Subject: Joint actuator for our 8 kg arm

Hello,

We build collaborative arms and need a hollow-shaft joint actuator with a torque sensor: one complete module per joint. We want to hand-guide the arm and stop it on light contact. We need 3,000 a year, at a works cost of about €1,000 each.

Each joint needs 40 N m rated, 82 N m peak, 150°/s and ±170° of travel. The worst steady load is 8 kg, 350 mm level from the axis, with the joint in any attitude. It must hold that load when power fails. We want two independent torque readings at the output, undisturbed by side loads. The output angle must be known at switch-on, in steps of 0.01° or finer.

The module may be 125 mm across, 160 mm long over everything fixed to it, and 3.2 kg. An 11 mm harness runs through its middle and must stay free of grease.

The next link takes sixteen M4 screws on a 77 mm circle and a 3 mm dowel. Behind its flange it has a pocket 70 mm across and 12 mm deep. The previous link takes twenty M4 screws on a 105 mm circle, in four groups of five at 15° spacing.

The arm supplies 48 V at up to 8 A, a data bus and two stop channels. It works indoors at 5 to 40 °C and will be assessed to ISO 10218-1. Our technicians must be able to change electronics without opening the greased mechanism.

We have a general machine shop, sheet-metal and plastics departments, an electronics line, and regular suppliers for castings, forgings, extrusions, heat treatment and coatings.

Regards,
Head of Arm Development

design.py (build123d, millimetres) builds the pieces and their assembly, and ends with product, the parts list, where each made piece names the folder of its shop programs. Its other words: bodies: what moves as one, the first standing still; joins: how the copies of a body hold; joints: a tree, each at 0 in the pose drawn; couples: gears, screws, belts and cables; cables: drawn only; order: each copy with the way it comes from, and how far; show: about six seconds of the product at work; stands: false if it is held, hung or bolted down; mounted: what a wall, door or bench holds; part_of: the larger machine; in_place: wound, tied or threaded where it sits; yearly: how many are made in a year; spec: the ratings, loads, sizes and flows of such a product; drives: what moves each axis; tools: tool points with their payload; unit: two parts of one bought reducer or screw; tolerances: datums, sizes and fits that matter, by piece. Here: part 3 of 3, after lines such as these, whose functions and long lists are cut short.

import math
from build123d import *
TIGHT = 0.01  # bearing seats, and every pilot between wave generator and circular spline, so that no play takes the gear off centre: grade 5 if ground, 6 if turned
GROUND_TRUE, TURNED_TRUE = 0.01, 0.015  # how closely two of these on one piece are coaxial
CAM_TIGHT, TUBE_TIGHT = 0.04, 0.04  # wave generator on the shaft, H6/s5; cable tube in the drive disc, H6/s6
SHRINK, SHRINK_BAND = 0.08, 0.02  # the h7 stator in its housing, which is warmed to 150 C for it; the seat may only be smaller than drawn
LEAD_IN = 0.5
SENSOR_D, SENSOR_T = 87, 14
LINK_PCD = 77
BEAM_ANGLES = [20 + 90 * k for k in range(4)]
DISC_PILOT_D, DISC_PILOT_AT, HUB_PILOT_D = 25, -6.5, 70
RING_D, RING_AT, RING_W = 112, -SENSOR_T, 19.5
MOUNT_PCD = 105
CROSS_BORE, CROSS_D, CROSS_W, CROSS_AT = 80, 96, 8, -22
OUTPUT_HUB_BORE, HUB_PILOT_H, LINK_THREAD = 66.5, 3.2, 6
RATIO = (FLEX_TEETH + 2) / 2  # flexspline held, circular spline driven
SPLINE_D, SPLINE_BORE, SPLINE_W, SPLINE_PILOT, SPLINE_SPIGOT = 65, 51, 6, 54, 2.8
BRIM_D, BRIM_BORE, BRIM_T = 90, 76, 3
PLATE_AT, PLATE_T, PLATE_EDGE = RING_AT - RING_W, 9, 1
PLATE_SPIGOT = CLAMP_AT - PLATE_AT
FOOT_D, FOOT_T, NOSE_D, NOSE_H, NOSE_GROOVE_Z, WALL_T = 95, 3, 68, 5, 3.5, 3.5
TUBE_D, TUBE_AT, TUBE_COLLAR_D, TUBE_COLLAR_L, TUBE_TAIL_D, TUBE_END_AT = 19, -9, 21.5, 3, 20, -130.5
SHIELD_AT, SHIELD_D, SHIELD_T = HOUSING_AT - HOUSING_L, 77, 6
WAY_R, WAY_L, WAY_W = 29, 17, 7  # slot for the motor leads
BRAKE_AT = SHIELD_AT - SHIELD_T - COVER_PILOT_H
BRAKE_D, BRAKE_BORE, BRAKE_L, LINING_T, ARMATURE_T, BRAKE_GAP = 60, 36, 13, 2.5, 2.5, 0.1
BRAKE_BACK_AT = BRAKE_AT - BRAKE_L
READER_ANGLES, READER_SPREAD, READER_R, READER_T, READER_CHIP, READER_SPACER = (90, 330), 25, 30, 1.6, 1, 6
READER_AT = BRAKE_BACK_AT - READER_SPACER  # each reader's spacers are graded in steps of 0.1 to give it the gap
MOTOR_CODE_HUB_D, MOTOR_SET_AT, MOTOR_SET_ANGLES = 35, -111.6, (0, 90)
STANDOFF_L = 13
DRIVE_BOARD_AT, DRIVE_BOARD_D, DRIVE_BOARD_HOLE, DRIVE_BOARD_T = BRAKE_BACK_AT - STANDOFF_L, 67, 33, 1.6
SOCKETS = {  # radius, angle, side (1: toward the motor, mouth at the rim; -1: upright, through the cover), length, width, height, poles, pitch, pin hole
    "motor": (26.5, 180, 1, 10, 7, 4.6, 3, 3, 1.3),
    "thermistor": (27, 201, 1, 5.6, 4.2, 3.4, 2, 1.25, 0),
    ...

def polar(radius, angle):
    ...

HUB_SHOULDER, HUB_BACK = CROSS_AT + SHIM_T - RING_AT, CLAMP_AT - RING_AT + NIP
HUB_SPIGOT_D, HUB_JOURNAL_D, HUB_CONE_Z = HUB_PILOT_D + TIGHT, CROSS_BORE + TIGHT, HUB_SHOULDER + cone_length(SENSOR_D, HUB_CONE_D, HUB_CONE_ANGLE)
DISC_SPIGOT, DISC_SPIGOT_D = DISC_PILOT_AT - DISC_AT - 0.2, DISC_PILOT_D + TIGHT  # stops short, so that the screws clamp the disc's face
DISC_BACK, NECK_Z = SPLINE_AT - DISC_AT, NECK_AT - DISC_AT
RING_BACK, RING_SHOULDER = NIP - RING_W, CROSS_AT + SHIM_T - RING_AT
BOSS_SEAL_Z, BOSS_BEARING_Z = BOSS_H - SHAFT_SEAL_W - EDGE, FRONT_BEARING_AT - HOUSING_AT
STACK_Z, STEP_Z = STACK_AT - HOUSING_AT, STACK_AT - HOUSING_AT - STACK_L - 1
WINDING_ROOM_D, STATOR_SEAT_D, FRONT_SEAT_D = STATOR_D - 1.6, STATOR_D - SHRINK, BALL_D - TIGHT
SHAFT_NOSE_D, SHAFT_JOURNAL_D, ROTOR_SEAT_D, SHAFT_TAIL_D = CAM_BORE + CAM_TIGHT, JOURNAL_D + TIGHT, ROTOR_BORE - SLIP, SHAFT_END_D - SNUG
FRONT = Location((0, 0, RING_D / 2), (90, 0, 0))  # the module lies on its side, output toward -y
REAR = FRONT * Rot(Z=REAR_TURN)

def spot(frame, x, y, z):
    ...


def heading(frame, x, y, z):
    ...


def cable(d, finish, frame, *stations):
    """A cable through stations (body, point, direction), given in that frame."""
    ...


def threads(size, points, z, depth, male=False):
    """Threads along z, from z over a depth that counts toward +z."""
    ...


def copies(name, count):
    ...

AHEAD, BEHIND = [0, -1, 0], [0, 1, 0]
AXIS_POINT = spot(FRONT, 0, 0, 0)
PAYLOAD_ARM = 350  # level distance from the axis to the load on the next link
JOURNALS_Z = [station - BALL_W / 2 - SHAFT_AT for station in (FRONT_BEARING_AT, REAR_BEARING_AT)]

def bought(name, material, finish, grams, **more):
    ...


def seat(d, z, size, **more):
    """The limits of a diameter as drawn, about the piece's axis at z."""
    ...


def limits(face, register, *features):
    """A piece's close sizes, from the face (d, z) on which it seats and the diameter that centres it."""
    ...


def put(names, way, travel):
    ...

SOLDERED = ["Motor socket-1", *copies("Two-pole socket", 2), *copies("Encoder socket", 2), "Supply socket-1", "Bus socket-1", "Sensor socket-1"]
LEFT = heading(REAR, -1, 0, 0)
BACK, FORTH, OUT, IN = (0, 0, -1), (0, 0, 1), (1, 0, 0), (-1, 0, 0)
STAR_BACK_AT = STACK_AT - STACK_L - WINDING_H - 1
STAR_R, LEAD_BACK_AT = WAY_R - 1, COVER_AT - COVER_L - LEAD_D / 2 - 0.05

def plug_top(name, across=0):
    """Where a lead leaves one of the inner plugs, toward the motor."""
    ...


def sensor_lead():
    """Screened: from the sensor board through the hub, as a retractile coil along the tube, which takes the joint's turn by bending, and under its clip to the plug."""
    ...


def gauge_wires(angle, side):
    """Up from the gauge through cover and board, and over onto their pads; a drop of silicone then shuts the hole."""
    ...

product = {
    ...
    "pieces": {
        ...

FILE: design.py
        # Every screw but the earth screw goes in with medium thread lock, which also seals the threads that reach the grease. Socket cap screws are class 12.9.
        "Flange screw": bought("six-lobe low head screw M4 x 16, class 10.9", "steel", "zinc steel", 2.2, threads=threads(4, [(0, 0)], 0, -16, male=True)),
        "Disc screw": {"bought": "ISO10642 M4x8"},
        "Spline screw": {"bought": "ISO4762 M3x12"},
        "Clamp screw": {"bought": "ISO10642 M3x8"},
        "Ring screw": {"bought": "ISO4762 M3x10"},
        "Brim screw": {"bought": "ISO4762 M3x12"},
        "Shield screw": {"bought": "ISO4762 M2x10"},
        "Cover screw": {"bought": "ISO4762 M3x16", "finish": "zinc steel"},
        "Lead cover screw": {"bought": "ISO7045 M3x8", "finish": "zinc steel"},
        "Earth screw": {"bought": "ISO7045 M3x6", "finish": "zinc steel"},
        "Earth washer": bought("toothed lock washer DIN6798 A 3.2 x 6", "spring steel", "zinc steel", 0.08),  # drawn without its teeth
        "Brake screw": {"bought": "ISO4762 M2.5x16"},
        "Reader spacer": bought("aluminium distance sleeve 2.2 x 4 x 6", "aluminium", "aluminium", 0.14),
        "Reader screw": {"bought": "ISO4762 M2x12"},
        "Standoff": bought("male-female hexagon standoff M2.5 x 13 + 6, 5 across flats, brass", "brass", "brass", 2.42,
                           threads=[*threads(2.5, [(0, 0)], 0, -6, male=True), *threads(2.5, [(0, 0)], STANDOFF_L, -6)]),
        "Board screw": {"bought": "ISO4762 M2.5x6"},
        "Sensor board screw": {"bought": "ISO4762 M2x5"},
        "Clip screw": {"bought": "ISO7045 M3x4", "finish": "zinc steel"},
        "Motor ring set screw": {"bought": "ISO4026 M2.5x4"},
        "Encoder set screw": {"bought": "ISO4026 M2.5x4"},
    },
    "tolerances": {  # a spigot has a land on either side of its O-ring
        "Drive disc": limits((SPLINE_PILOT + 1, DISC_BACK), seat(SPLINE_PILOT, DISC_BACK + 1, "H6"), seat(DISC_SPIGOT_D, 1, "h5", position=GROUND_TRUE), seat(TUBE_D, NECK_Z, "H6")),
        "Sensor flange": limits((SENSOR_D - 2, -SENSOR_T), seat(HUB_PILOT_D, 1 - SENSOR_T, "H6"), seat(DISC_PILOT_D, DISC_PILOT_AT - 1, "H6", position=GROUND_TRUE)),
        "Output hub": limits((SENSOR_D - 2, 0), seat(HUB_JOURNAL_D, HUB_SHOULDER - 1, "h5"),
                             *[seat(HUB_SPIGOT_D, z, "js5", position=GROUND_TRUE) for z in (LEAD_IN, HUB_PILOT_H - LEAD_IN)]),
        "Bearing ring": limits((RING_D - 2, RING_BACK), seat(CROSS_D, RING_SHOULDER - 1, "H6")),
        "Adapter plate": limits((CROSS_D + 2, 0), *[seat(CROSS_D + TIGHT, z, "js6") for z in (LEAD_IN, PLATE_SPIGOT - LEAD_IN)],
                                seat(NOSE_D, 1 - PLATE_T, "H6", position=TURNED_TRUE), seat(BRIM_D, 1 - BRIM_T, "H6", position=TURNED_TRUE)),
        "Motor housing": limits((FOOT_D - 2, 0), *[seat(NOSE_D + TIGHT, z, "js6") for z in (1, NOSE_H - 1)],
                                seat(FRONT_SEAT_D, BOSS_BEARING_Z - 1, "JS6", position=TURNED_TRUE), seat(STATOR_SEAT_D, STACK_Z - 1, [-SHRINK_BAND, 0])),
        "Motor shaft": {"datums": [[SHAFT_JOURNAL_D / 2, 0, z] for z in JOURNALS_Z],
                        "features": [*[seat(SHAFT_JOURNAL_D, z, "h5") for z in JOURNALS_Z], seat(SHAFT_NOSE_D, -1, "js5", position=GROUND_TRUE)]},
        "Cable tube": {"features": [seat(TUBE_D + TUBE_TIGHT, -1, "js6")]},
    },

    "bodies": {
        "housing": ["Bearing ring-1", "Adapter plate-1", "Motor housing-1"],
        "output": ["Sensor flange-1", "Output hub-1", "Clamp ring-1", "Drive disc-1", "Cable tube-1", "Gauge cover-1", "Gauge board-1", "Sensor board-1",
                   "Output bearing inner ring-1", "Tube bearing inner ring-1", "Hub O-ring-1", "Circular spline-1", "Output encoder ring-1", "Encoder set screw-1", "Dowel-1", "Lead grommet-1",
                   "Lead potting-1", "Inner shim-1", "Friction shim-1", *copies("Disc dowel", 2),
                   *copies("Strain gauge", 8), *copies("Board post", 2), *copies("Pin row", 2), *copies("Calibration socket", 2),
                   *copies("Pin socket", 2), *copies("Sensor board screw", 2),
                   *copies("Flange screw", 4), *copies("Disc screw", 8), *copies("Spline screw", 16), *copies("Clamp screw", 8)],
        "rotor": ["Motor shaft-1", "Magnet ring-1", "Wave generator-1", "Tube seal-1", "Brake disc-1", "Motor encoder ring-1",
                  *copies("Shaft bearing inner ring", 2), "Key-1", *copies("Motor ring set screw", 2)],
    },
    "joins": [
        ["Output seal-1", "Bearing ring-1", "press"], *[[name, "Sensor flange-1", "press"] for name in ["Dowel-1", *copies("Disc dowel", 2)]],
        ["Cable tube-1", "Drive disc-1", "press"], ["Index pin-1", "End shield-1", "press"], ["Gauge cover-1", "Sensor flange-1", "glue"], ["Gauge board-1", "Sensor flange-1", "glue"],
        ["Lead grommet-1", "Gauge cover-1", "glue"], ["Lead potting-1", "Sensor flange-1", "glue"],
        *[[name, "Sensor flange-1", "glue"] for name in copies("Strain gauge", 8)],
        *[[name, "Gauge board-1", "solder"] for name in copies("Board post", 2) + copies("Pin row", 2)],
        *[[name, "Sensor board-1", "solder"] for name in copies("Calibration socket", 2) + copies("Pin socket", 2)],
        *[[name, "Drive board-1", "solder"] for name in SOLDERED],
        ["Stator-1", "Motor housing-1", "press"],  # shrunk in
        ["Shaft seal-1", "Motor housing-1", "press"],
        *[[name, "Motor shaft-1", "press"] for name in copies("Shaft bearing inner ring", 2)],
        ["Magnet ring-1", "Motor shaft-1", "glue"], ["Tube seal-1", "Wave generator-1", "press"],
        # The seats that centre the gear, from circular spline round to wave generator
        ["Circular spline-1", "Drive disc-1", "press"], ["Drive disc-1", "Sensor flange-1", "press"], ["Output hub-1", "Sensor flange-1", "press"],
        ["Output bearing inner ring-1", "Output hub-1", "press"], ["Adapter plate-1", "Bearing ring-1", "press"], ["Flexspline-1", "Adapter plate-1", "press"],
        ["Motor housing-1", "Adapter plate-1", "press"], ["Shaft bearing outer ring-1", "Motor housing-1", "press"], ["Wave generator-1", "Motor shaft-1", "press"],
        # The wave washer holds the front shaft bearing on its shoulder against the wave generator's thrust: 82 N at peak torque, 147 N in a collision. The rear one's outer ring slides in the shield, and the tube slides in its bearing.
        ["Tube bearing outer ring-1", "Rear cover-1", "glue"], *[[name, "Rear cover-1", "glue"] for name in copies("Gap pad", 3)],
    ],
    "joints": [
        {"name": "joint", "type": "hinge", "on": "housing", "moves": "output", "at": AXIS_POINT, "axis": AHEAD, "range": [-170, 170]},  # the controller's limits; there is no hard stop
        {"name": "motor", "type": "hinge", "on": "housing", "moves": "rotor", "at": AXIS_POINT, "axis": AHEAD},
    ],
    "couples": [{"follows": "motor", "drive": "joint", "ratio": RATIO, "between": ["Wave generator-1", "Circular spline-1"], "unit": True}],  # the teeth are not drawn
    "drives": [{"joint": "joint", "by": ["Stator-1", "Magnet ring-1"], "rated": 40, "peak": 82, "speed": 150, "brake": True}],
    "tools": [{"on": "Sensor flange-1", "at": spot(FRONT, PAYLOAD_ARM, 0, 0), "payload_kg": 8}],
    # Rails: 48 V, 8 A peak, from the arm at the supply socket, through a 10 A fuse. The drive board makes 12 V, 0.5 A (gates), 5 V, 0.5 A (encoders) and 3.3 V, 0.17 A (controller, bus, torque sensor).
    # Motor: six-transistor bridge, 5.5 A rated, 8 A peak -> motor plug (10 A) -> three 1 mm2 phase leads. Thermistor -> its pair -> two-pole plug 1 -> controller. A second thermistor lies at the bridge.
    # Brake: 0.5 A fuse, a high-side and a low-side switch -> two-pole plug 2 -> two leads. It lifts at 48 V, 0.15 A and is held pulsed at half of that, 1.8 W; without current its springs close it.
    # Encoders: 5 V and serial data over one flat cable each. Torque sensor: gauge wires -> gauge board -> pin rows -> two amplifiers -> four-core lead -> sensor plug;
    # its bridges and its zero run on the converter's own 3.3 V reference, so the reading is a ratio.
    # Stop: two channels in the bus socket carry 48 V from the arm's stop button while it may run. Either one cuts the gate drivers' supply and one brake switch; the controller reads back
    # both inputs and all four switches. A floating 48 V on the socket's two release poles lifts the brake with the drive dead. The arm's earth lug goes under the earth screw.
    # A pair, a gauge's three wires and a flat cable are each drawn as one round cable
    "cables": [
        *[cable(1.8, colour, REAR, ("housing", (-STAR_R, y, STAR_BACK_AT), BACK), ("housing", (-WAY_R, y, SHIELD_AT), BACK), ("housing", (-WAY_R, y, BRAKE_AT), BACK), ("housing", plug_top("motor", -y), BACK))
          for y, colour in ((-3, "red plastic"), (0, "white plastic"), (3, "black plastic"))],
        cable(1, "blue plastic", REAR, ("housing", (-STAR_R, -5.5, STAR_BACK_AT), BACK), ("housing", (-WAY_R - 1.5, -6, SHIELD_AT + 2), BACK), ("housing", (-WAY_R - 1.5, -6, BRAKE_AT), BACK),
              ("housing", (*plug_top("thermistor")[:2], BRAKE_BACK_AT), BACK), ("housing", plug_top("thermistor"), BACK)),
        *[cable(1, colour, REAR, ("housing", (*polar(BRAKE_D / 2 - 1, SOCKETS["brake"][1] + 1.25 * side), BRAKE_BACK_AT), BACK), ("housing", plug_top("brake", side * SOCKETS["brake"][7] / 2), BACK))
          for side, colour in ((-1, "red plastic"), (1, "black plastic"))],
        *[cable(0.3, "white plastic", REAR * Rot(Z=a), ("housing", (READER_R, 0, READER_AT - READER_T / 2), OUT), ("housing", (READER_R + 2.6, 0, READER_AT - 3.4), BACK),
                ("housing", (READER_R, 0, DRIVE_BOARD_AT + 1), IN), ("housing", (SOCKETS["motor encoder"][0], 0, DRIVE_BOARD_AT + 1), IN)) for a in READER_ANGLES],
        *[gauge_wires(a, side) for a in BEAM_ANGLES for side in (-1, 1)],
        sensor_lead(),
    ],
    "order": [
        {"group": "lower board", "steps": [{"put": ["Gauge board-1"]}, put(copies("Board post", 2) + copies("Pin row", 2), AHEAD, 10)]},  # reflowed before the board is bonded
        {"group": "upper board", "steps": [{"put": ["Sensor board-1"]}, put(copies("Calibration socket", 2) + copies("Pin socket", 2), AHEAD, 10)]},
        {"group": "disc", "steps": [{"put": ["Drive disc-1"]}, put("Cable tube-1", BEHIND, 20)]},
        {"group": "sensor", "steps": [  # the dowels are pressed in on the bench; the gauge wires are soldered from above, before the upper board goes on
            {"put": ["Sensor flange-1"]}, put("Dowel-1", AHEAD, 30), put(copies("Disc dowel", 2), BEHIND, 15),
            put(copies("Strain gauge", 8), AHEAD, 15), put("Gauge cover-1", AHEAD, 10), put("Lead grommet-1", AHEAD, 10), put("@lower board", AHEAD, 10), put("@upper board", AHEAD, 10),
            put(copies("Sensor board screw", 2), AHEAD, 15),
            put("Friction shim-1", BEHIND, 15), put("@disc", BEHIND, 20), put(copies("Disc screw", 8), BEHIND, 130), {"put": ["Lead potting-1"], "in_place": "poured"},
            put("Circular spline-1", BEHIND, 130), put(copies("Spline screw", 16), BEHIND, 130)]},
        {"group": "bearing", "steps": [  # the hub enters the seal from its closed side, cone first
            {"put": ["Bearing ring-1"]}, put("Output seal-1", AHEAD, 15), put("Output hub-1", AHEAD, 25), put("Hub O-ring-1", AHEAD, 10), put(["Outer shim-1", "Inner shim-1"], BEHIND, 15),
            put(["Output bearing outer ring-1", "Output bearing inner ring-1"], BEHIND, 15), put("Clamp ring-1", BEHIND, 10), put(copies("Clamp screw", 8), BEHIND, 15)]},
        {"group": "output unit", "steps": [  # a hollow anvil under the clamp ring backs the hub, and a ring ram bears on the flange's rim, so that neither rollers nor beams take the press's force
            {"put": ["@bearing"]}, put("@sensor", AHEAD, 130), put(copies("Flange screw", 4), AHEAD, 35)]},
        {"group": "shaft", "steps": [
            {"put": ["Motor shaft-1"]}, put("Magnet ring-1", BEHIND, 70), put(["Shaft bearing outer ring-1", "Shaft bearing inner ring-1"], AHEAD, 30),
            put(["Shaft bearing outer ring-2", "Shaft bearing inner ring-2"], BEHIND, 35)]},
        {"group": "shield", "steps": [{"put": ["End shield-1"]}, put("Index pin-1", BEHIND, 10)]},
        {"group": "cam", "steps": [{"put": ["Wave generator-1"]}, put("Tube seal-1", AHEAD, 10)]},
        {"group": "cover", "steps": [{"put": ["Rear cover-1"]}, put(["Tube bearing outer ring-1", "Tube bearing inner ring-1"], AHEAD, 40), put(copies("Gap pad", 3), AHEAD, 40)]},
        {"group": "drive", "steps": [
            {"put": ["Drive board-1"]}, put(["Motor socket-1", *copies("Two-pole socket", 2), *copies("Encoder socket", 2)], AHEAD, 10),
            put(["Supply socket-1", "Bus socket-1", "Sensor socket-1"], BEHIND, 10)]},
        {"put": ["Motor housing-1"]},
        put(["Stator-1", "Winding-1", "Motor wiring board-1"], BEHIND, 50),
        put("@shaft", BEHIND, 80),  # into the still warm housing, along a mandrel through its bore, which keeps the magnets off the stator until the shield is on
        put("Wave washer-1", BEHIND, 25),
        put("@shield", BEHIND, 35),
        put(copies("Shield screw", 4), BEHIND, 30),
        put("Shaft seal-1", AHEAD, 20),
        put("Housing O-ring-1", AHEAD, 25),
        put("Adapter plate-1", AHEAD, 40),
        put("Plate O-ring-1", AHEAD, 25),
        put("Flexspline-1", AHEAD, 30),  # greased, with sealant under the brim
        put(copies("Brim screw", 14), BEHIND, 90),
        put("@cam", AHEAD, 20),  # in at the flexspline's toothed mouth; an anvil under the shaft's rear end takes the press's force
        # Two guide pins in opposite mounting holes and a fitting sleeve over the tube's end centre the gear, and the shaft is turned slowly until the teeth are in.
        put("@output unit", AHEAD, 130),  # only then is the black ring pressed home by its own face, with an anvil under the plate's rim
        put(copies("Ring screw", 4), BEHIND, 90),  # an even motor current then proves the mesh
        put("Key-1", heading(REAR, 1, 0, 0), 40),
        put(["Brake disc-1", "Brake armature-1", "Brake body-1", "Brake coil-1"], BEHIND, 40),
        put(copies("Brake screw", 3), BEHIND, 45),
        put("Motor encoder ring-1", BEHIND, 30),
        *[put(f"Motor ring set screw-{k + 1}", heading(REAR, *polar(1, a), 0), 40) for k, a in enumerate(MOTOR_SET_ANGLES)],
        put(copies("Reader spacer", 4) + copies("Standoff", 3), BEHIND, 30),
        put(["Motor encoder reader-1", "Output encoder reader-1"], BEHIND, 20),
        put(copies("Reader screw", 4), BEHIND, 30),
        put("Output encoder ring-1", BEHIND, 20),  # the joint's zero is set, and found again, with a gauge over the output dowel that is pinned to two of the ring's holes
        put("Encoder set screw-1", heading(REAR, 1, 0, 0), 50),
        put("@drive", BEHIND, 30),
        put(copies("Board screw", 3), BEHIND, 20),
        *[put(name, heading(REAR, *polar(1, SOCKETS[at_socket][1]), 0), 15)  # plugs and flat cables go in from the open rim
          for name, at_socket in (("Motor plug-1", "motor"), ("Two-pole plug-1", "thermistor"), ("Two-pole plug-2", "brake"))],
        put("@cover", BEHIND, 45),
        put(copies("Cover screw", 4), BEHIND, 50),
        put("Sensor plug-1", BEHIND, 15),
        put("Lead clip-1", BEHIND, 10),
        put("Clip screw-1", BEHIND, 15),
        put("Lead cover-1", LEFT, 25),
        put(copies("Lead cover screw", 2), LEFT, 30),
        put("Earth washer-1", BEHIND, 10),
        put("Earth screw-1", BEHIND, 15),
    ],
    "show": [{"move": {"joint": 170}, "seconds": 1.8}, {"move": {"joint": -170}, "seconds": 3.2}, {"move": {"joint": 0}, "seconds": 1.8}],
    "spec": {
        "grams": 2900,
        "volts": 48,
        "mates": [["Sensor flange-1", f"PCD {LINK_PCD}"], ["Bearing ring-1", f"PCD {MOUNT_PCD}"]],
        "loads": [{"joint": "joint", "newton_metres": 82}],
    },
}
